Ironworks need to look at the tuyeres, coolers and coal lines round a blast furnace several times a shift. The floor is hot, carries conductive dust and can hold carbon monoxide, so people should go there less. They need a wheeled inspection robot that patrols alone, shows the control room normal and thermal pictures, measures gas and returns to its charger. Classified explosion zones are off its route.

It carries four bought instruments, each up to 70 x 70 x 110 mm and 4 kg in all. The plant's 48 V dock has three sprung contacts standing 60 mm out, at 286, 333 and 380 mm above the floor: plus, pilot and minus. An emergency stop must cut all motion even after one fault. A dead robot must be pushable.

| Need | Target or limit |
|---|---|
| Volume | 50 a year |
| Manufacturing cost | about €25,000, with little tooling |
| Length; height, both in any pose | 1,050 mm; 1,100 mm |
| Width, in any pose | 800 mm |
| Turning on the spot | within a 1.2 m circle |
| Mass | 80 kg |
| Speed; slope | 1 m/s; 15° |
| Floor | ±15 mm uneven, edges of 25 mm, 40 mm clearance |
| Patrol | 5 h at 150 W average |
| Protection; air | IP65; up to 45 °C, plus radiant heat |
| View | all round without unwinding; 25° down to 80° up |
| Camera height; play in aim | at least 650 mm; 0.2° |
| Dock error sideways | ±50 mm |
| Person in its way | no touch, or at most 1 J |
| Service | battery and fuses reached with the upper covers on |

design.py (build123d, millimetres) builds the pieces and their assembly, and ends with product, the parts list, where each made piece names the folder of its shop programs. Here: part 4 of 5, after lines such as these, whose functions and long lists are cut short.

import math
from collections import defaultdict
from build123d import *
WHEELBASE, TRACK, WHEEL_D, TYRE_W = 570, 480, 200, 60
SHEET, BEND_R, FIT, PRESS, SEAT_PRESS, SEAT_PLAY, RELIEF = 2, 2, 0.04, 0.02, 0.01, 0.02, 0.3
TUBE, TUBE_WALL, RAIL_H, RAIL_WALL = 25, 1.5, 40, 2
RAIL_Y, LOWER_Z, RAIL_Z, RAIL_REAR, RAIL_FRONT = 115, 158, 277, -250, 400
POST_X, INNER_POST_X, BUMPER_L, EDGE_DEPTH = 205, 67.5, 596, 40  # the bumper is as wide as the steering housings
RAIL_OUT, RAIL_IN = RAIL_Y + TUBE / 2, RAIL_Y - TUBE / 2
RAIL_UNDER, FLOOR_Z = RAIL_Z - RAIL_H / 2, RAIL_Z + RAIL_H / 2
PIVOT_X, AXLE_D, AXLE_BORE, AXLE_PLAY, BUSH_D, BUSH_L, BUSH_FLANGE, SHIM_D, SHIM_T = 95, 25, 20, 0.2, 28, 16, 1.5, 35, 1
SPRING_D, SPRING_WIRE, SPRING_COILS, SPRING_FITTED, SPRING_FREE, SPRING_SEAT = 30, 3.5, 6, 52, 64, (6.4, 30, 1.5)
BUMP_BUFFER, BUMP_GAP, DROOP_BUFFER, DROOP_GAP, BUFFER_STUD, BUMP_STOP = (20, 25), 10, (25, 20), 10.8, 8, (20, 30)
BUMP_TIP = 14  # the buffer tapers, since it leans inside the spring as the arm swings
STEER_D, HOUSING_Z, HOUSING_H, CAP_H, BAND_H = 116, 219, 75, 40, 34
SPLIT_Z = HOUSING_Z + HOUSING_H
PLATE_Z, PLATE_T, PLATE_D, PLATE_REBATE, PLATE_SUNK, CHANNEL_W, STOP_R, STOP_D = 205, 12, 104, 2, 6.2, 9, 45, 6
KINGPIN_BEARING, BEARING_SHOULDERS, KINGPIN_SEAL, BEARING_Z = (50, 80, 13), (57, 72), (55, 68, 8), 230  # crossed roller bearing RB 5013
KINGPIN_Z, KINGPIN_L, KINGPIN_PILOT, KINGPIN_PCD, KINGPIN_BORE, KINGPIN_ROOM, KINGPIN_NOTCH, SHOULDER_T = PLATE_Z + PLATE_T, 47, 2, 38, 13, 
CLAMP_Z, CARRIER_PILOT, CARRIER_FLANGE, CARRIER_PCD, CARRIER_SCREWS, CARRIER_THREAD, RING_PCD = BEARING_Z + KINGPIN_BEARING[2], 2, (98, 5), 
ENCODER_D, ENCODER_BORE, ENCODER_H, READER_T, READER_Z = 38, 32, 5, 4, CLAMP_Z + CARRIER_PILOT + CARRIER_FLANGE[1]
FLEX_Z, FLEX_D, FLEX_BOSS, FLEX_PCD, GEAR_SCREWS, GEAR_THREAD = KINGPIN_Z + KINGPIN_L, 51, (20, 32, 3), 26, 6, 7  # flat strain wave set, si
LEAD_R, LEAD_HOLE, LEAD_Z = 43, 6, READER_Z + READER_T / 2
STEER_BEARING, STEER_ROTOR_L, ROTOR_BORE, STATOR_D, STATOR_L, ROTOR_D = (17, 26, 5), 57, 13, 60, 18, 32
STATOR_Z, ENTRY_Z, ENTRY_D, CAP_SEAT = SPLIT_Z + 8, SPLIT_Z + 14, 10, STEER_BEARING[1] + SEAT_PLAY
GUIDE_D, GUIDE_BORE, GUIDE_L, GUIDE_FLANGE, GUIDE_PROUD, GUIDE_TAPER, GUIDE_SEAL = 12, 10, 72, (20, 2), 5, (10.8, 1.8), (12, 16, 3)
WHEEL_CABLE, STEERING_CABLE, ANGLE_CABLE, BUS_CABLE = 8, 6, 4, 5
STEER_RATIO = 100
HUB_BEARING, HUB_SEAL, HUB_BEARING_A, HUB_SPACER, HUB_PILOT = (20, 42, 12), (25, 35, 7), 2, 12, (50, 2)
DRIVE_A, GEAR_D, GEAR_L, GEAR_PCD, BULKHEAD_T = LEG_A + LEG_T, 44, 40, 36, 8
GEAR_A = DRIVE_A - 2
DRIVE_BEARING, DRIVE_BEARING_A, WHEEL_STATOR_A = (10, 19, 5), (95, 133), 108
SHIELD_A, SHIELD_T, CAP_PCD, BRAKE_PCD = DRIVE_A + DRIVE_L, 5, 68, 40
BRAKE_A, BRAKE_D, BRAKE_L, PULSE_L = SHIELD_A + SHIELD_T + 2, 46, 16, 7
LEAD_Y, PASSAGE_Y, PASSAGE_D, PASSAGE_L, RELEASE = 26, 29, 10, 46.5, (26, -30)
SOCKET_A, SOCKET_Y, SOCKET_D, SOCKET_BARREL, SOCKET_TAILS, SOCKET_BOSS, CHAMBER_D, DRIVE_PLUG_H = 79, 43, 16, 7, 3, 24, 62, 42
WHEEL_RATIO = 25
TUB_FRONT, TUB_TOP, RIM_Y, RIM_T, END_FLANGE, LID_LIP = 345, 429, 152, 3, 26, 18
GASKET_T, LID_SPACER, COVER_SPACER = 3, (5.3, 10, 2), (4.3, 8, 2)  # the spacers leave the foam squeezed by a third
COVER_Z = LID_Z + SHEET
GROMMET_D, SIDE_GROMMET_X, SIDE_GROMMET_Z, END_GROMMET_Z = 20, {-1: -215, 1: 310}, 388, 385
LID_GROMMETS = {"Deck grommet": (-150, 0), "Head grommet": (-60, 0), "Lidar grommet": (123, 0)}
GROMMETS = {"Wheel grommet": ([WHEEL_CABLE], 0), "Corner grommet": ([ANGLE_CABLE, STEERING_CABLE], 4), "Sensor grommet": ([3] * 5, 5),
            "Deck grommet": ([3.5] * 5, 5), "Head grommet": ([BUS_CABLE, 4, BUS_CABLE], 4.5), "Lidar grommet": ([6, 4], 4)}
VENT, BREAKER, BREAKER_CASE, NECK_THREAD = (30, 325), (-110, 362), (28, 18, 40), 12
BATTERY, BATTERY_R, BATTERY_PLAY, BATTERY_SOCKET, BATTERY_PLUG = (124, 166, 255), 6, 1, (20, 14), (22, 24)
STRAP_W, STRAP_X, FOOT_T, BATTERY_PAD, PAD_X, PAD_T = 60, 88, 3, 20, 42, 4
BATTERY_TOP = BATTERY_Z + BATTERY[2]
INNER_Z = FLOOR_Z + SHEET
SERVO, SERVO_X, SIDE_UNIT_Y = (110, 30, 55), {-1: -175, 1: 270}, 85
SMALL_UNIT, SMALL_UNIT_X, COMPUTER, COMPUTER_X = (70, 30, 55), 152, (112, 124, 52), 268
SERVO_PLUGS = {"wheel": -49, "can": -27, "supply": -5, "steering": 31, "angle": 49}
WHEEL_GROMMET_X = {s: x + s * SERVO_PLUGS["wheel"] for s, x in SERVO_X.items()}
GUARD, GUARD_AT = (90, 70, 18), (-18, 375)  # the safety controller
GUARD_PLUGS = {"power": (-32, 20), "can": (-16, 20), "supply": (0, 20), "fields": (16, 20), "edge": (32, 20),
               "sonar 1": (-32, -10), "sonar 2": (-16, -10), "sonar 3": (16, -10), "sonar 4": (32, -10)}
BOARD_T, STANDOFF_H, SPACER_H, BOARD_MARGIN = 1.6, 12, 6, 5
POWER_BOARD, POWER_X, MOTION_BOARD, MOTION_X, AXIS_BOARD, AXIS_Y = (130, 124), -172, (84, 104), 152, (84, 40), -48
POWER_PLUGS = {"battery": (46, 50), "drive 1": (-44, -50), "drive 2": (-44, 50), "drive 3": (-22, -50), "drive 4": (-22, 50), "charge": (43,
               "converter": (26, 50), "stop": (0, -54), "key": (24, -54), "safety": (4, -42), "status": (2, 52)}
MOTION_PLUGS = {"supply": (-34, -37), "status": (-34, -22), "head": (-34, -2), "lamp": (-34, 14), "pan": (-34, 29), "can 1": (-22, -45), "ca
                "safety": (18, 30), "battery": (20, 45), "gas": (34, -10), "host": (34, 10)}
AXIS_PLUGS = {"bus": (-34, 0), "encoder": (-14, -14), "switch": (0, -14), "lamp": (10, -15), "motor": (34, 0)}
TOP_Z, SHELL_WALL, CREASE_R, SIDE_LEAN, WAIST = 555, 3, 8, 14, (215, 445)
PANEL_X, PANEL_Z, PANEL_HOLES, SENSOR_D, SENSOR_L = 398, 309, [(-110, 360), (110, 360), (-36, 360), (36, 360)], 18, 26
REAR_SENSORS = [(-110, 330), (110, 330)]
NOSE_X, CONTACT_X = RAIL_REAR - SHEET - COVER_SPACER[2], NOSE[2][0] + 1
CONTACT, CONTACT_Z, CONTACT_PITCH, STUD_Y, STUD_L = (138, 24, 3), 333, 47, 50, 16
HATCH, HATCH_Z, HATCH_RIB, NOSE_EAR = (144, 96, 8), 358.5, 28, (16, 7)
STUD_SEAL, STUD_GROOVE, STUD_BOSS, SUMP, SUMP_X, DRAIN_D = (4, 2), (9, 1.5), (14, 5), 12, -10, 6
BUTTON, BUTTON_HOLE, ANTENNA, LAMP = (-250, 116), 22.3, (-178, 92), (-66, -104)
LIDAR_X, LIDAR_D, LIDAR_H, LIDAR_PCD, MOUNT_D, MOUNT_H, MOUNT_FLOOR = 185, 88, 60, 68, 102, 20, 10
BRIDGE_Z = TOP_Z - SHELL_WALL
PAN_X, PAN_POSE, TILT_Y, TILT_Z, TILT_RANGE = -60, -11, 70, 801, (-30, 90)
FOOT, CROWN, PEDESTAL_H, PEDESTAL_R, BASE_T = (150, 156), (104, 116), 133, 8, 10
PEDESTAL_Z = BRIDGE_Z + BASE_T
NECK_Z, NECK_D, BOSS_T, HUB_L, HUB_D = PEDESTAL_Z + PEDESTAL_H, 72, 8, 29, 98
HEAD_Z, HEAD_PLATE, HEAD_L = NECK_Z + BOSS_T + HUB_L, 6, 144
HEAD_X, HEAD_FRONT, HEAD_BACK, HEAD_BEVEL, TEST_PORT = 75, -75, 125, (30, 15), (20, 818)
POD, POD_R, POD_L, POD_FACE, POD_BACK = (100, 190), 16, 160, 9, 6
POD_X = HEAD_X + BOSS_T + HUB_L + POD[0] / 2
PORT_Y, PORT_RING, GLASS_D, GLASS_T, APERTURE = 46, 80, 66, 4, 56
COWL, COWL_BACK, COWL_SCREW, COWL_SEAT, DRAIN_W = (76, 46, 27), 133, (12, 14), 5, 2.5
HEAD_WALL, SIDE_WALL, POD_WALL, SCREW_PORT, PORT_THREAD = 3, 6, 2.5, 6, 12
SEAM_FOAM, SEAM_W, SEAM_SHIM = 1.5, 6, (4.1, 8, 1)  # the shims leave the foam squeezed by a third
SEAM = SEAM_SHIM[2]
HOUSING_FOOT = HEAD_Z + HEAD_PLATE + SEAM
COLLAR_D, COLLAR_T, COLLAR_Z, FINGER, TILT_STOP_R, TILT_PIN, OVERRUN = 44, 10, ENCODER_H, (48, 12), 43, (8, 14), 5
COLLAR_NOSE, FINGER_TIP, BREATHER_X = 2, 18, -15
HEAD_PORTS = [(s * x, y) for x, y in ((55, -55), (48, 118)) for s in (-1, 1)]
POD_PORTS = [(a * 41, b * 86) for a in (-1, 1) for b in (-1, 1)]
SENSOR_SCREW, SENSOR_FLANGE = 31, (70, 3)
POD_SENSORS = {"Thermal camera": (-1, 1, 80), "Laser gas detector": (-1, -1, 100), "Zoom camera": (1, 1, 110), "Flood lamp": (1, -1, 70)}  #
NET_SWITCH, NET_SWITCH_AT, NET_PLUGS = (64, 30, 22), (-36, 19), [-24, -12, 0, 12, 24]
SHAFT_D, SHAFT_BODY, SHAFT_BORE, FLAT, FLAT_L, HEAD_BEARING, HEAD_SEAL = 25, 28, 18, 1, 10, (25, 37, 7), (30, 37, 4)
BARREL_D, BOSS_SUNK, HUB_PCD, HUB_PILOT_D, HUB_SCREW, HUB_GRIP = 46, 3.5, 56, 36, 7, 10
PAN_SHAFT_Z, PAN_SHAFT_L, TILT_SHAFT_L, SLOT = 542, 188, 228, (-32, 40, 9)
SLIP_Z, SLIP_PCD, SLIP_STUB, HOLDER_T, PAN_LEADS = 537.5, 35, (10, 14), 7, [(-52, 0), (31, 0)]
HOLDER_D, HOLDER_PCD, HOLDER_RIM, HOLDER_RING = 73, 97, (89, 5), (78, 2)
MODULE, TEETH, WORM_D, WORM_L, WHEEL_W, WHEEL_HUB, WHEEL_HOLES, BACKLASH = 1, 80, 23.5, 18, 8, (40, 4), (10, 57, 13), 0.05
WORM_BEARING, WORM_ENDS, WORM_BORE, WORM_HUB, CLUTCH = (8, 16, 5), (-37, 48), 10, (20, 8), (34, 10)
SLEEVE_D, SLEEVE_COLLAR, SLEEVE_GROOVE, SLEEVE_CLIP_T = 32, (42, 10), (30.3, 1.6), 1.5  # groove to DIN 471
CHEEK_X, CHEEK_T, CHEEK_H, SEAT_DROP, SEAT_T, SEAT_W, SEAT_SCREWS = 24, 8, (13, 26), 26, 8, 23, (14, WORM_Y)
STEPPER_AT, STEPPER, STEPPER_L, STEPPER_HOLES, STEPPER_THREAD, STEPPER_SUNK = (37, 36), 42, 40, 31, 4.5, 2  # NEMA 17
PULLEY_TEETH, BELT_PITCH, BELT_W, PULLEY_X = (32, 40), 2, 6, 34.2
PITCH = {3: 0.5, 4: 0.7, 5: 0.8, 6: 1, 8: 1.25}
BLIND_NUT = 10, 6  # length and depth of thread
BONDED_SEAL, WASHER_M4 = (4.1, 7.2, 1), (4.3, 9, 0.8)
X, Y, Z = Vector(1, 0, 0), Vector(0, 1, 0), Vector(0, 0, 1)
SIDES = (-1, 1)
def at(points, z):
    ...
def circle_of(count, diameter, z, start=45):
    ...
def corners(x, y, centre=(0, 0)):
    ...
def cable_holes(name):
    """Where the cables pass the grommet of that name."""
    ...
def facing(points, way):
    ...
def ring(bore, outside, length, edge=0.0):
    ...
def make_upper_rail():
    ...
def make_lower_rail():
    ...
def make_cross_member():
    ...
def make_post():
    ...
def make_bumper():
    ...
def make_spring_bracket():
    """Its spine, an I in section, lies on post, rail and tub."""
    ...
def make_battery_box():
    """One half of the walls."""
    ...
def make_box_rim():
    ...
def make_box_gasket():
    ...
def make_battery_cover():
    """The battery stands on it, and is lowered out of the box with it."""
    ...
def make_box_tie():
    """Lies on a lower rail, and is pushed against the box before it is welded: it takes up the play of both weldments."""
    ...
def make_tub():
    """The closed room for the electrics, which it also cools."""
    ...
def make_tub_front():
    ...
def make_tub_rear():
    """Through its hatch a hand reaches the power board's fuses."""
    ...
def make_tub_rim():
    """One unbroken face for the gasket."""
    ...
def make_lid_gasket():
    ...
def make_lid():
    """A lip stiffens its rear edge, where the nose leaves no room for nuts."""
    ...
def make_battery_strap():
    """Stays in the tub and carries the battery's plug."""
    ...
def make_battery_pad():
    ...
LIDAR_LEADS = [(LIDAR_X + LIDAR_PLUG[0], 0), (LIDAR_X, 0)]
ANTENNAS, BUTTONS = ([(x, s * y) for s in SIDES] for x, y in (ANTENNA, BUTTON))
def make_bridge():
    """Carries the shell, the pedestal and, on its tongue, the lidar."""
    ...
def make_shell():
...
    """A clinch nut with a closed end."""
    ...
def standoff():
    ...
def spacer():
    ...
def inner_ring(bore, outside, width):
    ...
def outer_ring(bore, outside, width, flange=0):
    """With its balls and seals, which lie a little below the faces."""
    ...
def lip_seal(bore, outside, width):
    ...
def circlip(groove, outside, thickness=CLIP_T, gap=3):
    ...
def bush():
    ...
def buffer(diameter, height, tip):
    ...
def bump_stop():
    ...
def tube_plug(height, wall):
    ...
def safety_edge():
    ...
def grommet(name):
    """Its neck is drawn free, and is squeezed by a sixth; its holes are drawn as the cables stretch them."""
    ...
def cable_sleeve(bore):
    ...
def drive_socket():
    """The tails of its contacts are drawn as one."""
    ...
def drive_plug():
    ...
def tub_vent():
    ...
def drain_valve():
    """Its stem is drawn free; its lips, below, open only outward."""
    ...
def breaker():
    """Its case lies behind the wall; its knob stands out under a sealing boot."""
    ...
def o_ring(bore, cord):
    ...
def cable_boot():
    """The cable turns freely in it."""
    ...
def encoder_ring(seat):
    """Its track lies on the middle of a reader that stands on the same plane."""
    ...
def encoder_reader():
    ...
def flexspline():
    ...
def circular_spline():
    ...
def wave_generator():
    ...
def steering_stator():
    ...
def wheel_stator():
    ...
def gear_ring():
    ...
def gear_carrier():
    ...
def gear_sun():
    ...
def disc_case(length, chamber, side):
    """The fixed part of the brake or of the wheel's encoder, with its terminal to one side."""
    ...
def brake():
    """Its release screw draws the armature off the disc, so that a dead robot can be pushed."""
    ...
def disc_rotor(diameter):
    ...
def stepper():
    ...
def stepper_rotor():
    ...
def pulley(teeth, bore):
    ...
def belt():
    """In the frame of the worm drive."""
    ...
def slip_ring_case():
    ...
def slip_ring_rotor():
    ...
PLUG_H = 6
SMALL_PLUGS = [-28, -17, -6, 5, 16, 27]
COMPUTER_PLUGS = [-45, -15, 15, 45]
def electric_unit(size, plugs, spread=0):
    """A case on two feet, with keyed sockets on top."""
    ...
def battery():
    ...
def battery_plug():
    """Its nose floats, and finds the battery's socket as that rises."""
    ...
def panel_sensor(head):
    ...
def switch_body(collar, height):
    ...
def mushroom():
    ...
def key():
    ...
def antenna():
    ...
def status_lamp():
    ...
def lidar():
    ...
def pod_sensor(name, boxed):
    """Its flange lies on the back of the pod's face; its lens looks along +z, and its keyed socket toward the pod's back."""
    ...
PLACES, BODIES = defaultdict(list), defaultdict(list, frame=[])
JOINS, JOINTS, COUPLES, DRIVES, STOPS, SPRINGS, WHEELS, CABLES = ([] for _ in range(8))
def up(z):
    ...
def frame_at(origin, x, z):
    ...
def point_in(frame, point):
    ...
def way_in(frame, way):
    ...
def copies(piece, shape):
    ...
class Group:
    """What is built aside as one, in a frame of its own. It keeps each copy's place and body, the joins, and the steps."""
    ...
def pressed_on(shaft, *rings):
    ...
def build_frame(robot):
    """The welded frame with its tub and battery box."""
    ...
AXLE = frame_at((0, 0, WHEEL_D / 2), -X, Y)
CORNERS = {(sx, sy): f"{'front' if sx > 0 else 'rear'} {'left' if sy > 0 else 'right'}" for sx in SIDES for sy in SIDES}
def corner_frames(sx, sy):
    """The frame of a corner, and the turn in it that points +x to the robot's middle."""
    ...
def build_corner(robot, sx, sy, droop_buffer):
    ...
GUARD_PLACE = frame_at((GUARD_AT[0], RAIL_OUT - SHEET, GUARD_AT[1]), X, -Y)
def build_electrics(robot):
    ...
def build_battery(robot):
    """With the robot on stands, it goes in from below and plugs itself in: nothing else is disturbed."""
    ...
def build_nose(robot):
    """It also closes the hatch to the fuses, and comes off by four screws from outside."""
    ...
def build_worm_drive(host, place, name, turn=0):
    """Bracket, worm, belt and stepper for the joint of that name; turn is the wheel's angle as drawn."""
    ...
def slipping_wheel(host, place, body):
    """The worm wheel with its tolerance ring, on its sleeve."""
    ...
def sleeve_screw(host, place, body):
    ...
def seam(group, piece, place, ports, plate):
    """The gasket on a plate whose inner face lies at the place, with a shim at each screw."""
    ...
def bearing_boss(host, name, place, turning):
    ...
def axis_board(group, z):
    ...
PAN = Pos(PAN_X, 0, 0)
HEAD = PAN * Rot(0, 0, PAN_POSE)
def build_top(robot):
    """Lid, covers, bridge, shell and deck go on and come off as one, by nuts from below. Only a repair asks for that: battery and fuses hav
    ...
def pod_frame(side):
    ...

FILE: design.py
def build_pod(head, side):
    """It goes on the tilt shaft with its back open, and is closed once its two sensors are plugged in."""
    pod = head.sub(f"{'left' if side > 0 else 'right'} pod", pod_frame(side), "pods")
    front, back = pod.sub("face", up(SEAM)), pod.sub("back", frame_at((0, 0, -POD_L - SEAM), X, -Z))
    face = front.put("Pod face")
    for y, sensor in ((high * PORT_Y, name) for name, (where, high, _) in POD_SENSORS.items() if where == side):
        front.put("Germanium window" if sensor == "Thermal camera" else "Window", Pos(0, y, POD_FACE - GLASS_T - 0.5), glue=face)
        front.put(sensor, Pos(0, y, 0), -Z)
    front.screws("Cap screw M3x8", at(SENSOR_SCREWS, -SENSOR_FLANGE[1]), -Z, 130)
    under = frame_at((0, 0, 0), X, -Z)
    seam(front, "Pod gasket", under, POD_PORTS, face)
    seam(back, "Pod gasket", under, POD_PORTS, back.put("Pod back"))
    case = pod.put("Left pod" if side > 0 else "Right pod")
    roof = frame_at((0, POD[1] / 2, -COWL_BACK), X * side, Y)
    pod.put("Vent membrane", roof * Pos(BREATHER_X, 0, 0), Y, glue=case)
    pod.put("Cowl", roof, Y)
    pod.screws("Cap screw M3x10", [point_in(roof, p) for p in at(COWL_SCREWS, COWL_SEAT)], Y)
    pod.take(front, Z, 140)
    pod.screws("Cap screw M4x12", at(POD_PORTS, SEAM + POD_FACE - 4.5), Z)
    hub = frame_at((-side * (POD[0] / 2 + HUB_L), 0, POD_AXIS), -Z * side, X * side)
    pod.put("Hub", hub, -X * side)
    pod.screws("Cap screw M4x16", [point_in(hub, p) for p in circle_of(4, HUB_PCD, HUB_L - HUB_GRIP)], -X * side)
    head.take(pod, X * side)
    head.screws("Set screw M6x20", [(side * HUB_SCREW_X, TILT_Y, TILT_Z + SHAFT_D / 2 - FLAT + 20)], Z, 120, "pods")
    head.take(back, Y)
    head.screws("Button screw M4x12", [point_in(pod_frame(side), p) for p in at(POD_PORTS, -POD_L - SEAM - POD_BACK + 2.5)], Y, body="pods")


def build_tilt_stage(head):
    """Collar and wheel slide on the shaft as it comes in through the open side; only its last 7 mm are pressed, up to a shoulder."""
    housing = head.put("Head housing", up(HOUSING_FOOT))
    head.put("Tilt pin", facing([(-HEAD_X, TILT_Y + y, TILT_Z + z) for y, z in TILT_STOPS], X), -X, 20, press=housing)
    right, left = (frame_at((s * HEAD_X, TILT_Y, TILT_Z), Y, X * s) for s in SIDES)
    wall, gear = frame_at((SIDE_WALL - HEAD_X, TILT_Y, TILT_Z), Y, X), frame_at((TILT_WHEEL_X, TILT_Y, TILT_Z), -Z, -X)
    heads = circle_of(4, RING_PCD, BOSS_T - BOSS_SUNK)
    boss, first = bearing_boss(head, "right boss", right, "pods")
    head.take(boss, -X)
    for piece, side in (("Cap screw M4x10", -1), ("Cap screw M4x20", 1)):
        head.screws(piece, [point_in(right, p) for p in heads if p[0] * side > 0], -X)
    head.put("Encoder reader", wall, X)
    head.put("Nut M4", facing([point_in(wall, p) for p in at(READER_HOLES, READER_T)], X), X, 15)
    collar = head.sub("collar", wall, "pods")
    collar.put("Encoder ring", Location(), -Z, glue=collar.put("Stop collar"))
    head.take(collar, X, 30)
    unit, wheel = slipping_wheel(head, gear, "pods")
    head.take(unit, Z, 130)
    shaft = head.put("Tilt shaft", frame_at((-TILT_SHAFT_L / 2, TILT_Y, TILT_Z), Y, X), X, 200, "pods")
    boss, second = bearing_boss(head, "left boss", left, "pods")
    head.take(boss, X)
    head.screws("Cap screw M4x10", [point_in(left, p) for p in heads], X)
    pressed_on(shaft, first, second)
    head.screws("Set screw M6x10", [(COLLAR_SCREW_X, TILT_Y, TILT_Z + SHAFT_BODY / 2 - FLAT + 10)], Z, 80, "pods")
    sleeve_screw(head, gear, "pods")
    drive, worm, motor = build_worm_drive(head, gear, "tilt")
    head.take(drive, Z, 150, Y * -30)
    head.sealed_screws("Cap screw M4x16", [(HEAD_X, TILT_Y - y, TILT_Z + z) for z, y in SEAT_HOLES], X)
    head.sealed_screws("Button screw M4x10", [(-HEAD_X, *TEST_PORT)], -X)
    return worm, wheel, motor


NET_PLACE = frame_at((*NET_SWITCH_AT, HEAD_Z + HEAD_PLATE), Y, Z)


def build_head(robot):
    """The head goes on the pan shaft open: its leads are drawn through the shafts and plugged in before the lid is fitted."""
    case, inside = Group("head", HEAD, "head"), HEAD_Z + HEAD_PLATE
    worm, wheel, motor = build_tilt_stage(case)
    floor = case.sub("floor")
    seam(floor, "Head gasket", up(inside), HEAD_PORTS, floor.put("Head floor", up(HEAD_Z)))
    floor.put("Hub", Rot(0, 0, 90) * up(NECK_Z + BOSS_T), -Z)
    floor.screws("Cap screw M4x16", circle_of(4, HUB_PCD, HEAD_Z - HUB_GRIP), -Z)
    axis_board(floor, inside)
    floor.put("Ethernet switch", NET_PLACE)
    floor.screws("Cap screw M4x8", at(NET_SCREWS, inside + FOOT_T), Z)
    case.take(floor, -Z)
    case.screws("Button screw M4x12", at(HEAD_PORTS, HEAD_Z + 2.5), -Z)
    robot.take(case)

    head = robot.seen_from("head", HEAD, "head")
    head.screws("Set screw M6x20", [(FLAT - SHAFT_D / 2 - 20, 0, NECK_Z + BOSS_T + HUB_SCREW)], -X, 30)
    for s in SIDES:
        build_pod(head, s)
    lid = head.sub("lid", up(HOUSING_FOOT + HEAD_L + SEAM))
    seam(lid, "Head gasket", frame_at((0, 0, 0), -X, -Z), HEAD_PORTS, lid.put("Head lid"))
    head.take(lid)
    head.screws("Button screw M4x12", at(HEAD_PORTS, HOUSING_FOOT + HEAD_L + SEAM + HEAD_PLATE - 2.5), Z)
    head.hinge("tilt", "head", "pods", (0, TILT_Y, TILT_Z), -X, range=list(TILT_RANGE))
    COUPLES.append({"follows": "tilt worm", "drive": "tilt", "ratio": TEETH, "between": [worm, wheel]})
    DRIVES.append({"joint": "tilt", "by": motor, "rated": 3, "peak": 6, "speed": 30, "brake": False})


def build_robot():
    robot = Group("robot")
    build_frame(robot)
    for k, (sx, sy) in enumerate(CORNERS, 1):
        build_corner(robot, sx, sy, f"Droop buffer-{k}")
    build_electrics(robot)
    build_top(robot)
    build_head(robot)
    build_nose(robot)
    build_battery(robot)
    return robot.steps



CABLE_BEND = 3.25  # the radius of bends in diameters


def cable(d, *route, frame=Location(), finish="black rubber"):
    """Straight runs with round corners. A name in the route is the body that the points after it move with."""
    body, stops = "frame", []
    for item in route:
        if isinstance(item, str):
            body = item
        else:
            stops.append((body, Vector(item)))
    ways = [(b - a).normalized() for (_, a), (_, b) in zip(stops, stops[1:])]
    through = [(*stops[0], ways[0])]
    for (body, corner), a, b in zip(stops[1:], ways, ways[1:]):
        half, radius = math.radians(a.get_angle(b)) / 2, CABLE_BEND * d
        middle = [(body, corner + (b - a).normalized() * radius * (1 / math.cos(half) - 1), a + b)] if half > 0.4 else []
        through += [(body, corner - a * radius * math.tan(half), a), *middle, (body, corner + b * radius * math.tan(half), b)] if half > 0.02 else [(body, corner, a)]
    through.append((*stops[-1], ways[-1]))
    CABLES.append({"d": d, "finish": finish, "through": [[body, point_in(frame, point), way_in(frame, way)] for body, point, way in through]})


def over(point, z):
    return point[0], point[1], z


def arch(a, b, z):
    return [a, over(a, z), over(b, z), b]


def plugs_of(plugs, x, y, z):
    return {name: (x + u, y + v, z) for name, (u, v) in plugs.items()}


POWER, MOTION = (plugs_of(plugs, x, 0, FLOOR_Z + STANDOFF_H + BOARD_T) for plugs, x in ((POWER_PLUGS, POWER_X), (MOTION_PLUGS, MOTION_X)))
ROUTER, CONVERTER = ([(SMALL_UNIT_X + x, s * SIDE_UNIT_Y, INNER_Z + SMALL_UNIT[2] + PLUG_H) for x in SMALL_PLUGS] for s in (1, -1))
SAFETY = {name: tuple(point_in(GUARD_PLACE, point)) for name, point in plugs_of(GUARD_PLUGS, 0, 0, GUARD[2] + PLUG_H).items()}
HOST = [(COMPUTER_X - 45, y, INNER_Z + COMPUTER[2] + PLUG_H) for y in COMPUTER_PLUGS]


def corner_cables(k, sx, sy):
    name, (frame, toward_middle) = CORNERS[sx, sy], corner_frames(sx, sy)
    arm, leg, top = f"{name} arm", f"{name} leg", SPLIT_Z + CAP_H
    plug = {what: (SERVO_X[sx] + sx * x, sy * SIDE_UNIT_Y, INNER_Z + SERVO[2] + PLUG_H) for what, x in SERVO_PLUGS.items()}
    kingpin = Vector(sx * WHEELBASE / 2, sy * TRACK / 2, 0)
    near = lambda inward, inboard, z: kingpin + Vector(-sx * inward, -sy * inboard, z)

    def out_of_tub(what, x, clear):
        return [plug[what], over(plug[what], SIDE_GROMMET_Z), *((x, sy * (RAIL_OUT + y), SIDE_GROMMET_Z) for y in (-10, clear))]

    angle_x, steering_x = (SIDE_GROMMET_X[sx] + sx * x for x, _ in cable_holes("Corner grommet"))
    above, under = top + GUIDE_FLANGE[1] + GUIDE_PROUD + 2 + CABLE_BEND * WHEEL_CABLE, PLATE_Z + PLATE_REBATE + CHANNEL_W / 2
    cable(WHEEL_CABLE, *out_of_tub("wheel", WHEEL_GROMMET_X[sx], 38), arm, near(0, 70, above), near(0, 0, above), near(0, 0, top - 20),
          leg, near(0, 0, KINGPIN_Z + 35), near(0, 0, under), near(0, SOCKET_A, under), near(0, SOCKET_A, WHEEL_D / 2 + SOCKET_Y + DRIVE_PLUG_H))
    cable(STEERING_CABLE, *out_of_tub("steering", steering_x, 22), arm, near(34, 72, top + 14), near(34, 14, top + 14), near(93, 4, top + 14), near(93, 0, ENTRY_Z), near(LEAD_R + 2, 0, ENTRY_Z))
    cable(ANGLE_CABLE, *out_of_tub("angle", angle_x, 17), near(-8, 96, top + 26), arm, near(-26, 96, top - 12), near(0, 96, LEAD_Z), near(0, RING_PCD / 2 + 6, LEAD_Z))
    tails, low, past = SOCKET_Y - SOCKET_BARREL - SOCKET_TAILS, LEAD_Y, STATOR_D / 2 + 1.8
    for x in (-1.9, 0, 1.9):  # the three phases
        cable(1.8, leg, (x, tails, SOCKET_A - 3), (x, low, SOCKET_A - 3), (x, low, WHEEL_STATOR_A), frame=frame * AXLE)
    for s, end in ((-1, BRAKE_A + 2), (1, BRAKE_A + BRAKE_L + 2)):  # the thin wires of the brake and of the sensors, each set drawn as one
        cable(2, leg, (1.3 * s, tails, SOCKET_A + 2), (1.3 * s, low + 2, SOCKET_A + 4), (1.3 * s, PASSAGE_Y, GEAR_A + GEAR_L + 5), (1.3 * s, past, WHEEL_STATOR_A - 3),
              (1.3 * s, past, WHEEL_STATOR_A + STATOR_L + 3), (1.4 * s, LEAD_Y + 1.5, BRAKE_A - 2), (2 * s, LEAD_Y + 0.5, end), frame=frame * AXLE)
    cable(6, *arch(POWER[f"drive {k}"], plug["supply"], 387 + 6 * sx), finish="#d06020 rubber")
    cable(4, *arch(MOTION[f"can {k}"], plug["can"], 375))


def body_cables():
    side, (y, z), terminals = BATTERY_PLUG[0] / 2 - 1, BREAKER, RAIL_REAR + BREAKER_CASE[2]
    cable(8, (0, -side, z + 6), (0, y, z + 6), (terminals, y, z + 6), finish="#d06020 rubber")
    cable(4, (side, 0, z + 6), (STRAP_X, 0, z + 6), over(MOTION["battery"], z + 6), MOTION["battery"])
    cable(4, POWER["status"], *at([POWER["status"][:2], (STRAP_X, POWER["status"][1]), (STRAP_X, MOTION["status"][1]), MOTION["status"][:2]], BATTERY_TOP + 10), MOTION["status"])
    cable(8, (terminals, y, z - 6), (-90, y, z - 6), (-90, -30, z - 6), over(POWER["battery"], z - 6), POWER["battery"], finish="#d06020 rubber")
    to_safety = lambda name: [Vector(SAFETY[name]) - Y * 35, SAFETY[name]]
    for d, start, name in ((5, POWER["safety"], "power"), (4, MOTION["safety"], "can"), (4, CONVERTER[4], "supply")):
        cable(d, start, over(start, SAFETY[name][2]), *to_safety(name))
    for d, a, b, z in ((5, POWER["converter"], CONVERTER[0], 381), (4, CONVERTER[1], ROUTER[0], 388), (4, CONVERTER[2], MOTION["supply"], 380), (4, CONVERTER[3], HOST[0], 382),
                       (4, ROUTER[5], HOST[3], 382), (4, MOTION["host"], HOST[1], 372)):
        cable(d, *arch(a, b, z))

    tip = NOSE_X + CONTACT_X - CONTACT[2] + STUD_L
    for z, what, shift in zip(CONTACTS, ("charge", "pilot", "charge"), (2.5, 0, -2.5)):
        end, high = Vector(POWER[what]) + X * shift, HATCH_Z + 12 + 2 * shift
        cable(3.5, (tip, -STUD_Y, z), (tip + 20, -STUD_Y, z), (NOSE_X - 20, -STUD_Y - 10, high), over(tuple(end), high), end, finish="#d06020 rubber")
    for k, (y, z) in enumerate(REAR_SENSORS, 1):
        x, _, high = SAFETY[f"sonar {k}"]
        cable(3, (RAIL_REAR - SHEET + SENSOR_L, y, z), (-STRAP_X - 14, y, z), (-STRAP_X + 4 * k, y / 2, high), (x, 40 + 5 * k, high), SAFETY[f"sonar {k}"])
    tail, edge = PANEL_X - SENSOR_L, (RAIL_FRONT + 4, 0, RAIL_UNDER - TUBE / 2 + 10)
    starts = [[(tail, y, z), (tail - 14, y, z)] for y, z in PANEL_HOLES] + [[edge, over(edge, FLOOR_Z - 10), (tail - 10, 0, FLOOR_Z - 10)]]
    for k, start, end in zip((3, 1, 4, 0, 2), starts, ("sonar 3", "sonar 4", MOTION["gas"], HOST[2], "edge")):
        y, high = cable_holes("Sensor grommet")[k]
        cable(3, *start, *((TUB_FRONT + x, y, END_GROMMET_Z + high) for x in (17, -20)), *(to_safety(end) if end in SAFETY else [over(end, END_GROMMET_Z + high), end]))

    def through_lid(name, k, above, end, below):
        x, y, _ = Vector(LID_GROMMETS[name]) + Vector(cable_holes(name)[k])
        return [(x, y, above), (x, y, below), over(end, below), end]

    deck = [(*p, TOP_Z + SHEET - 42) for p in BUTTONS] + [(*p, TOP_Z + SHEET - 14) for p in ANTENNAS + [LAMP]]
    for k, start, end in zip((3, 2, 4, 1, 0), deck, (POWER["stop"], POWER["key"], ROUTER[3], ROUTER[4], MOTION["lamp"])):
        cable(3.5, start, over(start, 485), *through_lid("Deck grommet", k, 485, end, 400 + 2 * k))
    for d, k, end in ((BUS_CABLE, 0, MOTION["head"]), (4, 1, ROUTER[1])):
        cable(d, *through_lid("Head grommet", k, SLIP_Z - 26, end, 410))
    bus, lead = plugs_of(AXIS_PLUGS, PAN_X, AXIS_Y, PEDESTAL_Z + SPACER_H + BOARD_T)["bus"], (PAN_X + PAN_LEADS[0][0], 0)
    cable(BUS_CABLE, *arch(bus, over(lead, SLIP_Z - 25), PEDESTAL_Z + 40), *through_lid("Head grommet", 2, COVER_Z + 25, MOTION["pan"], 402))
    cable(6, *through_lid("Lidar grommet", 0, BRIDGE_Z + MOUNT_FLOOR + 0.5, ROUTER[2], 400))
    fields = over(LIDAR_LEADS[1], BRIDGE_Z + MOUNT_FLOOR)
    cable(4, fields, over(fields, 510), (LIDAR_X - 45, 30, 490), *through_lid("Lidar grommet", 1, 460, fields, 405)[:2], *to_safety("fields"))


def head_cables():
    pan, tilt = (plugs_of(AXIS_PLUGS, 0, AXIS_Y, z + SPACER_H + BOARD_T) for z in (PEDESTAL_Z, HEAD_Z + HEAD_PLATE))
    motor, side_of_motor, rim = PEDESTAL_Z + SEAT_DROP + STEPPER_AT[1], STEPPER_AT[0] - STEPPER / 2, RING_PCD / 2 + 6
    cable(2, over(PAN_LEADS[1], BRIDGE_Z), over(PAN_LEADS[1], PEDESTAL_Z + 9), *arch((50, -20, PEDESTAL_Z + 9), pan["encoder"], PEDESTAL_Z + 38), frame=PAN)
    cable(3, pan["motor"], over(pan["motor"], motor), (CHEEK_X - 6, side_of_motor, motor), frame=PAN)
    wall, high = SIDE_WALL + READER_T - HEAD_X, TILT_Z + 55
    cable(2, "head", (wall, TILT_Y + rim - 5, TILT_Z), *arch((wall + 20, TILT_Y + rim - 5, TILT_Z), tilt["encoder"], high + 8), frame=HEAD)
    cable(3, "head", tilt["motor"], over(tilt["motor"], TILT_Z), (TILT_WHEEL_X - STEPPER_AT[1], TILT_Y - side_of_motor - STEPPER, TILT_Z), frame=HEAD)
    uplink, supply, *ports = (tuple(point_in(NET_PLACE, (x, 0, NET_SWITCH[2] + PLUG_H))) for x in NET_PLUGS)
    for d, start, end in ((BUS_CABLE, (1.5, -2), tilt["bus"]), (4, (-2, 1.5), uplink)):
        cable(d, "head", *arch(over(start, SLIP_Z + SLIP_STUB[1]), end, TILT_Z - 10), frame=HEAD)
    cable(3, "head", *arch(tilt["switch"], supply, TILT_Z), frame=HEAD)
    for (side, row, length), start in zip(POD_SENSORS.values(), (*ports, tilt["lamp"])):
        x, y, behind = SLOT[0] + 4 * side, TILT_Y + 2.1 * row, POD_FACE + POD_L - 15
        socket = side * POD_X, POD_FACE - SEAM + length + PLUG_H, TILT_Z + row * PORT_Y
        cable(4, "head", start, over(start, high), "pods", (x, y, high), (x, y, TILT_Z), (side * POD_X, y, TILT_Z), (side * POD_X, behind, TILT_Z + 3 * row),
              (side * POD_X, behind, socket[2]), socket, frame=HEAD)


def lay_cables():
    for k, corner in enumerate(CORNERS, 1):
        corner_cables(k, *corner)
    body_cables()
    head_cables()


if __name__ == "__main__":
    order = build_robot()
    lay_cables()
    assembly = Compound(children=[
        *copies("Upper rail", make_upper_rail()),  # Upper rail
        *copies("Lower rail", make_lower_rail()),  # Lower rail
        *copies("Cross member", make_cross_member()),  # Cross member
        *copies("Post", make_post()),  # Post
        *copies("Bumper", make_bumper()),  # Bumper
        *copies("Spring bracket", make_spring_bracket()),  # Spring bracket
        *copies("Battery box", make_battery_box()),  # Battery box
        *copies("Box rim", make_box_rim()),  # Box rim
        *copies("Box tie", make_box_tie()),  # Box tie
        *copies("Box gasket", make_box_gasket()),  # Box gasket
        *copies("Battery cover", make_battery_cover()),  # Battery cover
        *copies("Tub", make_tub()),  # Tub
        *copies("Tub front", make_tub_front()),  # Tub front
        *copies("Tub rear", make_tub_rear()),  # Tub rear
        *copies("Tub rim", make_tub_rim()),  # Tub rim
        *copies("Lid gasket", make_lid_gasket()),  # Lid gasket
        *copies("Lid", make_lid()),  # Lid
        *copies("Battery strap", make_battery_strap()),  # Battery strap
        *copies("Battery pad", make_battery_pad()),  # Battery pad
        *copies("Bridge", make_bridge()),  # Bridge
        *copies("Shell", make_shell()),  # Shell
        *copies("Deck", make_deck()),  # Deck
        *copies("Hump", make_hump()),  # Hump
        *copies("Left cover", make_left_cover()),  # Left cover
        *copies("Right cover", make_right_cover()),  # Right cover
        *copies("Front panel", make_front_panel()),  # Front panel
        *copies("Nose", make_nose()),  # Nose
        *copies("Nose gasket", make_nose_gasket()),  # Nose gasket
        *copies("Contact", make_contact()),  # Contact
        *copies("Lidar mount", make_lidar_mount()),  # Lidar mount
        *copies("Lidar cap", make_lidar_cap()),  # Lidar cap
        *copies("Axle", make_axle()),  # Axle
        *copies("Arm", make_arm()),  # Arm
        *copies("Spring", make_spring()),  # Spring
        *copies("Steering housing", make_steering_housing()),  # Steering housing
        *copies("Steering cap", make_steering_cap()),  # Steering cap
        *copies("Kingpin", make_kingpin()),  # Kingpin
        *copies("Seal sleeve", make_seal_sleeve()),  # Seal sleeve
        *copies("Spline carrier", make_spline_carrier()),  # Spline carrier
        *copies("Motor plate", make_motor_plate()),  # Motor plate
        *copies("Steering rotor shaft", make_steering_rotor_shaft()),  # Steering rotor shaft
        *copies("Guide tube", make_guide_tube()),  # Guide tube
        *copies("Steering plate", make_steering_plate()),  # Steering plate
        *copies("Leg", make_leg()),  # Leg

        *copies("Hub housing", make_hub_housing()),  # Hub housing
        *copies("Hub spacer", make_hub_spacer()),  # Hub spacer
        *copies("Hub shaft", make_hub_shaft()),  # Hub shaft
        *copies("Drive housing", make_drive_housing()),  # Drive housing
        *copies("Wheel rotor shaft", make_wheel_rotor_shaft()),  # Wheel rotor shaft
        *copies("End shield", make_end_shield()),  # End shield
        *copies("End cap", make_end_cap()),  # End cap
        *copies("Rim", make_rim()),  # Rim
        *copies("Tyre", make_tyre()),  # Tyre
        *copies("Pedestal", make_pedestal()),  # Pedestal
        *copies("Pan base", make_pan_base()),  # Pan base
        *copies("Slip ring holder", make_slip_ring_holder()),  # Slip ring holder
        *copies("Bearing boss", make_bearing_boss()),  # Bearing boss
        *copies("Hub", make_hub()),  # Hub
        *copies("Pan shaft", make_pan_shaft()),  # Pan shaft
        *copies("Tilt shaft", make_tilt_shaft()),  # Tilt shaft
        *copies("Stop collar", make_stop_collar()),  # Stop collar
        *copies("Worm", make_worm()),  # Worm
        *copies("Worm shaft", make_worm_shaft()),  # Worm shaft
        *copies("Worm wheel", make_worm_wheel()),  # Worm wheel
        *copies("Wheel sleeve", make_wheel_sleeve()),  # Wheel sleeve
        *copies("Worm bracket", make_worm_bracket()),  # Worm bracket
        *copies("Head housing", make_head_housing()),  # Head housing
        *copies("Head gasket", make_head_gasket()),  # Head gasket
        *copies("Head floor", make_head_floor()),  # Head floor
        *copies("Head lid", make_head_lid()),  # Head lid
        *copies("Left pod", make_left_pod()),  # Left pod
        *copies("Right pod", make_right_pod()),  # Right pod
        *copies("Pod gasket", make_pod_gasket()),  # Pod gasket
        *copies("Pod face", make_pod_face()),  # Pod face
        *copies("Pod back", make_pod_back()),  # Pod back
        *copies("Cowl", make_cowl()),  # Cowl
        *copies("Power board", make_power_board()),  # Power board
        *copies("Motion board", make_motion_board()),  # Motion board
        *copies("Axis board", make_axis_board()),  # Axis board
        *copies("Axle circlip", circlip(GROOVE[0], 30)),  # Axle circlip
        *copies("Spring seat", ring(*SPRING_SEAT)),  # Spring seat
        *copies("Bush", bush()),  # Bush
        *copies("Buffer", buffer(*BUMP_BUFFER, BUMP_TIP)),  # Buffer
        *copies("Droop buffer", buffer(*DROOP_BUFFER, DROOP_BUFFER[0])),  # Droop buffer
        *copies("Bump stop", bump_stop()),  # Bump stop
        *copies("Bumper plug", tube_plug(TUBE, TUBE_WALL)),  # Bumper plug
        *copies("Rail plug", tube_plug(RAIL_H, RAIL_WALL)),  # Rail plug
        *copies("Wheel grommet", grommet("Wheel grommet")),  # Wheel grommet
        *copies("Corner grommet", grommet("Corner grommet")),  # Corner grommet
        *copies("Sensor grommet", grommet("Sensor grommet")),  # Sensor grommet
        *copies("Deck grommet", grommet("Deck grommet")),  # Deck grommet
        *copies("Head grommet", grommet("Head grommet")),  # Head grommet
        *copies("Lidar grommet", grommet("Lidar grommet")),  # Lidar grommet
        *copies("Axle shim", ring(AXLE_D, SHIM_D, SHIM_T)),  # Axle shim
        *copies("Lid spacer", ring(*LID_SPACER)),  # Lid spacer
        *copies("Cover spacer", ring(*COVER_SPACER)),  # Cover spacer
        *copies("Seam shim", ring(*SEAM_SHIM)),  # Seam shim
        *copies("Vent membrane", turned((0, 0), (12, 0), (12, 0.3), (0, 0.3))),  # Vent membrane
        *copies("Tub vent", tub_vent()),  # Tub vent
        *copies("Lead bush", ring(ENTRY_D - 2, ENTRY_D + FIT, BASE_T, 0.2)),  # Lead bush
        *copies("Shield bush", ring(ENTRY_D - 2, ENTRY_D + FIT, SHIELD_T, 0.2)),  # Shield bush
        *copies("Drive socket", drive_socket()),  # Drive socket
        *copies("Drive plug", drive_plug()),  # Drive plug
        *copies("Holder O-ring", o_ring(*HOLDER_RING)),  # Holder O-ring
        *copies("Stud seal", o_ring(*STUD_SEAL)),  # Stud seal
        *copies("Drain valve", drain_valve()),  # Drain valve
        *copies("Rotor sleeve", ring(SLIP_STUB[0] - 0.6, SHAFT_BORE + 0.6, 9, 0.5)),  # Rotor sleeve
        *copies("Tolerance ring", ring(SLEEVE_D - PRESS - FIT, CLUTCH[0] + FIT, CLUTCH[1], 0.3)),  # Tolerance ring
        *copies("Tilt pin", pin(*TILT_PIN)),  # Tilt pin
        *copies("Safety edge", safety_edge()),  # Safety edge
        *copies("Stop pin", pin(STOP_D, 20)),  # Stop pin
        *copies("RB5013 outer ring", outer_ring(*KINGPIN_BEARING)),  # RB5013 outer ring
        *copies("RB5013 inner ring", inner_ring(*KINGPIN_BEARING)),  # RB5013 inner ring
        *copies("6004 outer ring", outer_ring(*HUB_BEARING)),  # 6004 outer ring
        *copies("6004 inner ring", inner_ring(*HUB_BEARING)),  # 6004 inner ring
        *copies("6800 outer ring", outer_ring(*DRIVE_BEARING)),  # 6800 outer ring
        *copies("6800 inner ring", inner_ring(*DRIVE_BEARING)),  # 6800 inner ring
        *copies("6803 outer ring", outer_ring(*STEER_BEARING)),  # 6803 outer ring
        *copies("6803 inner ring", inner_ring(*STEER_BEARING)),  # 6803 inner ring
        *copies("6805 outer ring", outer_ring(*HEAD_BEARING)),  # 6805 outer ring
        *copies("6805 inner ring", inner_ring(*HEAD_BEARING)),  # 6805 inner ring
        *copies("F688 outer ring", outer_ring(*WORM_BEARING, 18)),  # F688 outer ring
        *copies("F688 inner ring", inner_ring(*WORM_BEARING)),  # F688 inner ring
        *copies("Kingpin seal", lip_seal(*KINGPIN_SEAL)),  # Kingpin seal
        *copies("Guide seal", ring(*GUIDE_SEAL, 0.3)),  # Guide seal
        *copies("Hub seal", lip_seal(*HUB_SEAL)),  # Hub seal
        *copies("Head seal", lip_seal(*HEAD_SEAL)),  # Head seal
        *copies("Hub circlip", circlip(HUB_BEARING[0] - 1, 25)),  # Hub circlip
        *copies("Head circlip", circlip(GROOVE[0], 30)),  # Head circlip
        *copies("Worm clip", circlip(6, 12, 0.7, 5.3)),  # Worm clip
        *copies("Sleeve circlip", circlip(SLEEVE_GROOVE[0], 38, SLEEVE_CLIP_T)),  # Sleeve circlip
        *copies("Encoder ring", encoder_ring(ENCODER_BORE)),  # Encoder ring
        *copies("Pan encoder ring", encoder_ring(SHAFT_D - FIT)),  # Pan encoder ring
        *copies("Encoder reader", encoder_reader()),  # Encoder reader
        *copies("Flexspline", flexspline()),  # Flexspline
        *copies("Circular spline", circular_spline()),  # Circular spline
        *copies("Wave generator", wave_generator()),  # Wave generator
        *copies("Steering stator", steering_stator()),  # Steering stator
        *copies("Steering rotor", ring(STEER_BEARING[0] + 2 + FIT, ROTOR_D, STATOR_L, 0.3)),  # Steering rotor
        *copies("Wheel stator", wheel_stator()),  # Wheel stator
        *copies("Wheel rotor", ring(DRIVE_BEARING[0] + 2 + FIT, ROTOR_D, STATOR_L, 0.3)),  # Wheel rotor
        *copies("Gear ring", gear_ring()),  # Gear ring
        *copies("Gear carrier", gear_carrier()),  # Gear carrier
        *copies("Gear sun", gear_sun()),  # Gear sun
        *copies("Brake", brake()),  # Brake
        *copies("Brake disc", disc_rotor(33)),  # Brake disc
        *copies("Wheel encoder", disc_case(PULSE_L, 28, 1)),  # Wheel encoder
        *copies("Encoder disc", disc_rotor(27)),  # Encoder disc
        *copies("Cable boot", cable_boot()),  # Cable boot
        *copies("Cable sleeve", cable_sleeve(STEERING_CABLE)),  # Cable sleeve
        *copies("Bus sleeve", cable_sleeve(BUS_CABLE)),  # Bus sleeve
        *copies("Encoder sleeve", cable_sleeve(ANGLE_CABLE)),  # Encoder sleeve
        *copies("Stepper", stepper()),  # Stepper
        *copies("Stepper rotor", stepper_rotor()),  # Stepper rotor
        *copies("Worm pulley", pulley(PULLEY_TEETH[1], WORM_BEARING[0])),  # Worm pulley
        *copies("Motor pulley", pulley(PULLEY_TEETH[0], 5)),  # Motor pulley
        *copies("Belt", belt()),  # Belt
        *copies("Slip ring", slip_ring_case()),  # Slip ring
        *copies("Slip ring rotor", slip_ring_rotor()),  # Slip ring rotor
        *copies("Battery", battery()),  # Battery
        *copies("Battery plug", battery_plug()),  # Battery plug
        *copies("Breaker", breaker()),  # Breaker
        *copies("Safety controller", electric_unit(GUARD, GUARD_PLUGS.values())),  # Safety controller
        *copies("Ethernet switch", electric_unit(NET_SWITCH, [(x, 0) for x in NET_PLUGS])),  # Ethernet switch
        *copies("Servo drive", electric_unit(SERVO, [(x, 0) for x in SERVO_PLUGS.values()])),  # Servo drive
        *copies("Router", electric_unit(SMALL_UNIT, [(x, 0) for x in SMALL_PLUGS])),  # Router
        *copies("Converter", electric_unit(SMALL_UNIT, [(x, 0) for x in SMALL_PLUGS])),  # Converter
        *copies("Computer", electric_unit(COMPUTER, [(-45, y) for y in COMPUTER_PLUGS], 45)),  # Computer
        *copies("Ultrasonic sensor", panel_sensor(4)),  # Ultrasonic sensor
        *copies("Gas sensor", panel_sensor(8)),  # Gas sensor
        *copies("Microphone", panel_sensor(6)),  # Microphone
        *copies("Lidar", lidar()),  # Lidar
        *copies("Stop button", switch_body(40, 14)),  # Stop button
        *copies("Stop mushroom", mushroom()),  # Stop mushroom
        *copies("Key switch", switch_body(30, 14)),  # Key switch
        *copies("Key", key()),  # Key
        *copies("Antenna", antenna()),  # Antenna
        *copies("Status lamp", status_lamp()),  # Status lamp
        *copies("Window", pin(GLASS_D, GLASS_T)),  # Window
        *copies("Germanium window", pin(GLASS_D, GLASS_T)),  # Germanium window
        *copies("Zoom camera", pod_sensor("Zoom camera", True)),  # Zoom camera
        *copies("Flood lamp", pod_sensor("Flood lamp", False)),  # Flood lamp
        *copies("Thermal camera", pod_sensor("Thermal camera", True)),  # Thermal camera
        *copies("Laser gas detector", pod_sensor("Laser gas detector", False)),  # Laser gas detector
        *copies("Clinch nut M4", clinch_nut(4)),  # Clinch nut M4
        *copies("Blind nut M4", blind_nut(4)),  # Blind nut M4
        *copies("Standoff", standoff()),  # Standoff
        *copies("Sealing washer", ring(*BONDED_SEAL)),  # Sealing washer
        *copies("Spacer", spacer()),  # Spacer
        *copies("Washer M4", ring(*WASHER_M4)),  # Washer M4
        *copies("Stud M4x16", pin(4, STUD_L)),  # Stud M4x16
        *copies("Stud M5x12", pin(5, 12)),  # Stud M5x12
        *copies("Stud M5x16", pin(5, 16)),  # Stud M5x16
        *copies("Lock nut M5", nylon_nut()),  # Lock nut M5
        *copies("Nut M4", nut(4, 7, 3.2)),  # Nut M4
        *copies("Thin nut M8", nut(8, 13, 4)),  # Thin nut M8
        *copies("Neck nut", nut(NECK_THREAD, 16, 4)),  # Neck nut
        *copies("Sensor nut", nut(SENSOR_D, 24, 4)),  # Sensor nut
        *copies("Button nut", nut(22, 27, 5)),  # Button nut
        *copies("Button screw M4x10", button_screw(4, 10)),  # Button screw M4x10
        *copies("Button screw M4x12", button_screw(4, 12)),  # Button screw M4x12
        *copies("Button screw M6x16", button_screw(6, 16)),  # Button screw M6x16
        *copies("Cap screw M3x6", cap_screw(3, 6)),  # Cap screw M3x6
        *copies("Cap screw M3x8", cap_screw(3, 8)),  # Cap screw M3x8
        *copies("Cap screw M3x10", cap_screw(3, 10)),  # Cap screw M3x10
        *copies("Cap screw M3x12", cap_screw(3, 12)),  # Cap screw M3x12
        *copies("Cap screw M3x16", cap_screw(3, 16)),  # Cap screw M3x16
        *copies("Cap screw M3x30", cap_screw(3, 30)),  # Cap screw M3x30
        *copies("Cap screw M3x40", cap_screw(3, 40)),  # Cap screw M3x40
        *copies("Cap screw M4x8", cap_screw(4, 8)),  # Cap screw M4x8
        *copies("Cap screw M4x10", cap_screw(4, 10)),  # Cap screw M4x10
        *copies("Cap screw M4x12", cap_screw(4, 12)),  # Cap screw M4x12
        *copies("Cap screw M4x16", cap_screw(4, 16)),  # Cap screw M4x16
        *copies("Cap screw M4x20", cap_screw(4, 20)),  # Cap screw M4x20
        *copies("Cap screw M5x16", cap_screw(5, 16)),  # Cap screw M5x16
        *copies("Cap screw M5x30", cap_screw(5, 30)),  # Cap screw M5x30
        *copies("Cap screw M6x16", cap_screw(6, 16)),  # Cap screw M6x16
        *copies("Cap screw M6x25", cap_screw(6, 25)),  # Cap screw M6x25
        *copies("Set screw M3x5", set_screw(3, 5)),  # Set screw M3x5
        *copies("Set screw M6x10", set_screw(6, 10)),  # Set screw M6x10
        *copies("Set screw M6x20", set_screw(6, 20)),  # Set screw M6x20
        *copies("Tapping screw 2.9x9.5", tapping_screw(9.5)),  # Tapping screw 2.9x9.5
    ])

    def made(material, finish, *names, **more):
        return {name: {"folder": name.lower().replace(" ", "_"), "material": material, "finish": finish, **more} for name in names}

    def bought(what, material, finish, grams, *threads):
        return {"bought": what, "material": material, "finish": finish, "grams": grams, **({"threads": list(threads)} if threads else {})}

    def thread(male, size, start, length, pitch=None):
        """From a point along z."""
        return {"male": male, "d": size, "pitch": pitch or PITCH[size], "from": list(start), "to": [*start[:2], start[2] + length]}

    BLACK, ANODISED, BRIGHT, STEEL, RUBBER, PLASTIC = "#1c1c1e paint", "#1c1c1e anodised", "aluminium", "steel", "black rubber", "black plastic"
    STRAIN_WAVE, PLANETARY = f"strain wave reducer set, size 20, {STEER_RATIO}:1", f"planetary reducer 44 mm, two stages, {WHEEL_RATIO}:1"
    STEERING_MOTOR, WHEEL_MOTOR = (f"frameless brushless motor 48 V {watts} W with Hall sensors" for watts in (60, 100))
    STEPPER_MOTOR, BRAKE, PULSES = "stepper motor NEMA 17, 24 V 1.5 A 0.4 N m", "spring-applied brake 48 V 6 W 0.6 N m, with release screw", "incremental encoder 5 V, 1024 lines"
    SLIP_RING, STOP_BUTTON, KEY_SWITCH = "capsule slip ring 22 mm, 24 ways 2 A, with Ethernet, IP65", "emergency stop switch 22 mm, 2 NC, IP65", "key switch 22 mm, off, on and sprung reset, IP65"
    STANDARDS = {"Cap screw": "ISO4762", "Button screw": "ISO7380", "Set screw": "ISO4026", "Tapping screw": "TAPPING"}
    sensor_thread, switch_thread, stem = thread(True, SENSOR_D, (0, 0, 0), -SENSOR_L, 1), thread(True, 22, (0, 0, 0), -14, 1.5), thread(True, 8, (0, 0, 0), -14)

    pieces = {
        **made("aluminium 6063-T6", BLACK, "Upper rail", "Lower rail", "Cross member", "Post", "Bumper"),
        **made("aluminium 5052-H32", BLACK, "Battery box", "Box rim", "Box tie", "Battery cover", "Tub", "Tub front", "Tub rear", "Tub rim", "Lid", "Battery strap", "Bridge", "Deck",
               "Left cover", "Right cover", "Front panel"),
        **made("aluminium 6061-T6", ANODISED, "Arm", "Steering housing", "Steering cap", "Steering plate", "Leg", "Hub housing", "Drive housing", "End shield", "End cap", "Rim",
               "Pan base", "Bearing boss", "Hub", "Head housing", "Head floor", "Head lid", "Left pod", "Right pod", "Pod face", "Pod back"),
        **made("aluminium 6061-T6", BLACK, "Spring bracket"),
        **made("aluminium 7075-T6", ANODISED, "Kingpin"),
        **made("aluminium 6061-T6", BRIGHT, "Spline carrier", "Motor plate", "Hub spacer", "Worm bracket", "Stop collar"),
        **made("aluminium 6061-T6", "#c02030 anodised", "Lidar mount", "Lidar cap"),
        **made("aluminium A356", BLACK, "Pedestal"),
        **made("ABS V0", "#d02030 paint", "Shell"),
        **made("PA12", PLASTIC, "Hump", "Cowl", "Slip ring holder"),
        **made("PA12", BLACK, "Nose"),
        **made("rubber NR", "#38383a rubber", "Tyre"),
        **made("foam", RUBBER, "Lid gasket", "Box gasket", "Nose gasket", "Head gasket", "Pod gasket", "Battery pad"),  # closed-cell EPDM, self-adhesive
        **made("copper", "nickel", "Contact"),
        **made("alloy steel 42CrMo4", "chrome", "Axle"),
        **made("spring steel", "blackened steel", "Spring"),
        **made("alloy steel 42CrMo4", "blackened steel", "Hub shaft"),
        **made("steel C45", STEEL, "Steering rotor shaft", "Wheel rotor shaft", "Wheel sleeve", "Worm shaft"),
        **made("case-hardening steel 16MnCr5", STEEL, "Worm"),
        **made("stainless steel 304", "stainless steel", "Guide tube", "Seal sleeve", "Pan shaft", "Tilt shaft"),
        **made("phosphor bronze", "bronze", "Worm wheel"),
        **made("FR4", "green", "Power board", "Motion board", "Axis board"),
        **{name: {"bought": f"{standard} {name.split()[-1]}", "finish": "blackened steel"} for kind, standard in STANDARDS.items() for name in PLACES if name.startswith(kind)},
        **{name: {"bought": f"BEARING {name.split()[0]}"} for name in PLACES if name[0] == "6"},
        **{name: {"bought": size} for name, size in {"Clinch nut M4": "CLINCH M4", "Washer M4": "ISO7089 M4", "Stud seal": "ORING 4x2",
           **{f"Stud {size}": f"STUD {size}" for size in ("M4x16", "M5x12", "M5x16")}, "Lock nut M5": "ISO7040 M5", "Nut M4": "ISO4032 M4",
           "Tilt pin": "ISO2338 8x14", "Holder O-ring": "ORING 78x2", "Thin nut M8": "ISO4035 M8", "Stop pin": "ISO2338 6x20", "Worm clip": "DIN6799 6"}.items()},
        **{f"RB5013 {name} ring": bought("crossed roller bearing RB5013 UU CC0, 50 x 80 x 13, preloaded", STEEL, STEEL, grams) for name, grams in (("outer", 185), ("inner", 85))},
        "F688 outer ring": bought("flanged ball bearing F688-2RS 8 x 16 x 5", STEEL, STEEL, 3),
        "F688 inner ring": bought("flanged ball bearing F688-2RS 8 x 16 x 5", STEEL, STEEL, 1),
        "Blind nut M4": bought("blind self-clinching nut M4", "stainless steel 304", STEEL, 2.5, thread(False, 4, (0, 0, -0.9), BLIND_NUT[1] + 0.9)),
        "Standoff": bought(f"blind self-clinching standoff M3 x {STANDOFF_H}", "stainless steel 304", STEEL, 1, thread(False, 3, (0, 0, STANDOFF_H), -BLIND_NUT[1])),
        "Sealing washer": bought("bonded seal M4, 4.1 x 7.2 x 1", STEEL, "zinc steel", 0.2),
        "Axle circlip": bought("circlip DIN 471 25 x 1.2, black zinc flake", "spring steel", "blackened steel", 1.9),
        "Spring seat": bought("washer 6.4 x 30 x 1.5", STEEL, "blackened steel", 8),
        "Bush": bought("flanged plain bearing 25 x 28 x 16", "acetal (POM)", PLASTIC, 3.6),
        **{name: bought(f"urethane buffer {d} x {h}{form}, 90 Shore A, with M6 stud", "rubber PU", RUBBER, grams, thread(True, 6, (0, 0, 0), -BUFFER_STUD))
           for name, (d, h), form, grams in (("Buffer", BUMP_BUFFER, f", conical to {BUMP_TIP}", 15), ("Droop buffer", DROOP_BUFFER, "", 19))},
        "Bump stop": bought("set screw DIN 913 M20 x 1.5 x 30", STEEL, "blackened steel", 58, thread(True, BUMP_STOP[0], (0, 0, 0), BUMP_STOP[1], 1.5)),
        "Bumper plug": bought("tube plug 25 x 25", "LDPE", PLASTIC, 3),
        "Rail plug": bought("tube plug 40 x 25", "LDPE", PLASTIC, 4),
        **{name: bought(f"slit sealing grommet 20, for {' + '.join(map(str, cables))}", "rubber EPDM", RUBBER, 3) for name, (cables, _) in GROMMETS.items()},
        "Axle shim": bought("shim ring DIN 988 25 x 35 x 1", STEEL, "blackened steel", 3.7),
        "Seam shim": bought("shim ring DIN 988 4 x 8 x 1", STEEL, STEEL, 0.3),
        "Lid spacer": bought("spacer ring 5.3 x 10 x 2", BRIGHT, BRIGHT, 0.3),
        "Cover spacer": bought("spacer ring 4.3 x 8 x 2", BRIGHT, BRIGHT, 0.2),
        "Drain valve": bought("snap-in duckbill drain valve for a 6 mm hole", "silicone", RUBBER, 0.4),
        "Vent membrane": bought("self-adhesive vent 12, IP67, on a polyester backing", "PET", "white plastic", 0.1),
        "Tub vent": bought("screw-in membrane vent M12 x 1, IP67, with panel seal", "PA6", PLASTIC, 3, thread(True, NECK_THREAD, (0, 0, 0), -10, 1)),
        "Lead bush": bought("nylon bush 8 x 10 x 10", "PA6", "white plastic", 0.3),
        "Shield bush": bought("nylon bush 8 x 10 x 5", "PA6", "white plastic", 0.2),
        "Drive socket": bought("hybrid motor socket M16, 3 poles 10 A and 12 poles 2 A, keyed, with turnable crimp insert, IP67", "brass C360", "nickel", 20,
                               thread(True, SOCKET_D, (0, 0, 0), -SOCKET_BARREL, 1), thread(True, SOCKET_D, (0, 0, 3), 8, 0.75)),
        "Drive plug": bought("hybrid motor plug M16, 15 poles, moulded on its cable", "PA6", PLASTIC, 18, thread(False, SOCKET_D, (0, 0, 3), 8, 0.75)),
        "Rotor sleeve": bought("silicone sponge tube 10 x 18", "silicone", RUBBER, 1),
        "Tolerance ring": bought("tolerance ring 32 x 34 x 10, slip torque 8 N m", "stainless spring steel 301", STEEL, 3),
        "Safety edge": bought(f"safety edge switch 22 x {EDGE_DEPTH}, NC, 24 V, switches in 8 and gives 20 more, self-adhesive, {BUMPER_L} long", "rubber EPDM", RUBBER, 265),
        "Kingpin seal": bought("lip seal 55 x 68 x 8", "rubber NBR", RUBBER, 16),
        "Guide seal": bought("lip seal 12 x 16 x 3", "rubber NBR", RUBBER, 1),
        "Hub seal": bought("lip seal 25 x 35 x 7", "rubber NBR", RUBBER, 6),
        "Head seal": bought("lip seal 30 x 37 x 4", "rubber NBR", RUBBER, 3),
        "Hub circlip": bought("circlip DIN 471 20 x 1.2", "spring steel", "blackened steel", 1.3),
        "Head circlip": bought("circlip DIN 471 25 x 1.2", "spring steel", "blackened steel", 1.9),
        "Sleeve circlip": bought("circlip DIN 471 32 x 1.5", "spring steel", "blackened steel", 3.5),
        "Encoder ring": bought("magnetic ring for absolute encoder, bore 32", STEEL, STEEL, 10),
        "Pan encoder ring": bought("magnetic ring for absolute encoder, bore 25", STEEL, STEEL, 18),
        "Encoder reader": bought("absolute encoder read head, SSI, potted", "FR4", "green plastic", 6),
        "Flexspline": bought(STRAIN_WAVE, STEEL, STEEL, 26),
        "Circular spline": bought(STRAIN_WAVE, STEEL, STEEL, 80),
        "Wave generator": bought(STRAIN_WAVE, STEEL, STEEL, 64),
        "Steering stator": bought(STEERING_MOTOR, STEEL, "copper", 210),
        "Steering rotor": bought(STEERING_MOTOR, STEEL, STEEL, 65),
        "Wheel stator": bought(WHEEL_MOTOR, STEEL, "copper", 230),
        "Wheel rotor": bought(WHEEL_MOTOR, STEEL, STEEL, 80),
        "Gear ring": bought(PLANETARY, STEEL, "blackened steel", 190, *(thread(False, 3, p, -8.5) for p in circle_of(GEAR_SCREWS, GEAR_PCD, GEAR_L, 0))),
        "Gear carrier": bought(PLANETARY, STEEL, STEEL, 110),
        "Gear sun": bought(PLANETARY, STEEL, STEEL, 15),
        "Brake": bought(BRAKE, STEEL, "blackened steel", 130),
        "Brake disc": bought(BRAKE, STEEL, STEEL, 12),
        "Wheel encoder": bought(PULSES, "PBT-GF30", PLASTIC, 12),
        "Encoder disc": bought(PULSES, STEEL, STEEL, 5),
        "Cable boot": bought(f"cable boot {GUIDE_D} / {WHEEL_CABLE}", "rubber EPDM", RUBBER, 1),
        **{name: bought(f"bend relief grommet 10 / {d}", "rubber EPDM", RUBBER, 1) for name, d in (("Cable sleeve", STEERING_CABLE), ("Bus sleeve", BUS_CABLE), ("Encoder sleeve", ANGLE_CABLE))},
        "Stepper": bought(STEPPER_MOTOR, STEEL, "blackened steel", 220, *(thread(False, 3, p, -STEPPER_THREAD) for p in at(corners(STEPPER_HOLES / 2, STEPPER_HOLES / 2), 0))),
        "Stepper rotor": bought(STEPPER_MOTOR, STEEL, STEEL, 60),
        **{name: bought(f"timing pulley GT2, {teeth} teeth, bore {bore}", BRIGHT, BRIGHT, grams,
                        {"male": False, "d": 3, "pitch": PITCH[3], "from": [bore / 2, 0, BELT_W + 5.5], "to": [bore / 2 + 4.5, 0, BELT_W + 5.5]})
           for name, teeth, bore, grams in (("Motor pulley", PULLEY_TEETH[0], 5, 10), ("Worm pulley", PULLEY_TEETH[1], WORM_BEARING[0], 14))},
        "Belt": bought("timing belt GT2 150 x 6", "rubber CR", RUBBER, 2),
        "Slip ring": bought(SLIP_RING, "PC", PLASTIC, 25),
        "Slip ring rotor": bought(SLIP_RING, "PC", PLASTIC, 10),
        "Battery": bought("LiFePO4 battery 48 V 20 Ah with blind-mate socket; its management gives charge count, current and temperature on CAN", "ABS", PLASTIC, 8000),
        "Battery plug": bought("floating blind-mate plug M22, 2 poles 40 A and 3 for CAN, keyed", "PA6", PLASTIC, 30, thread(True, BATTERY_PLUG[0], (0, 0, 0), 9, 1.5)),
        "Breaker": bought("push-pull circuit breaker 25 A, 65 V DC, M12 neck, IP65", "PA6", PLASTIC, 45, thread(True, NECK_THREAD, (0, 0, 0), 10, 1)),
        "Safety controller": bought("two-channel safety controller 24 V 3 W, with speed monitor on CANopen Safety", BRIGHT, "#e0b020 paint", 180),
        "Ethernet switch": bought("Ethernet switch 24 V 2 W, uplink and three ports with passive PoE", BRIGHT, BRIGHT, 60),
        "Servo drive": bought("two-axis servo drive 48 V 2 x 8 A, CANopen Safety, brake output", BRIGHT, BRIGHT, 220),
        "Router": bought("WiFi router 24 V 5 W with Ethernet switch and one PoE port", BRIGHT, BRIGHT, 130),
        "Converter": bought("DC-DC converter 48 V to 24 V 120 W", BRIGHT, BRIGHT, 200),
        "Computer": bought("fanless computer 24 V 20 W", BRIGHT, BLACK, 700),
        "Ultrasonic sensor": bought("two-channel safety ultrasonic sensor M18, 60 degree cone, field 0.15 to 0.6 m, 24 V, IP67, with panel seal", "PBT-GF30", PLASTIC, 25, sensor_thread),
        "Gas sensor": bought("carbon monoxide sensor M18, 24 V", "PBT-GF30", PLASTIC, 30, sensor_thread),
        "Microphone": bought("microphone M18, 24 V", "PBT-GF30", PLASTIC, 25, sensor_thread),
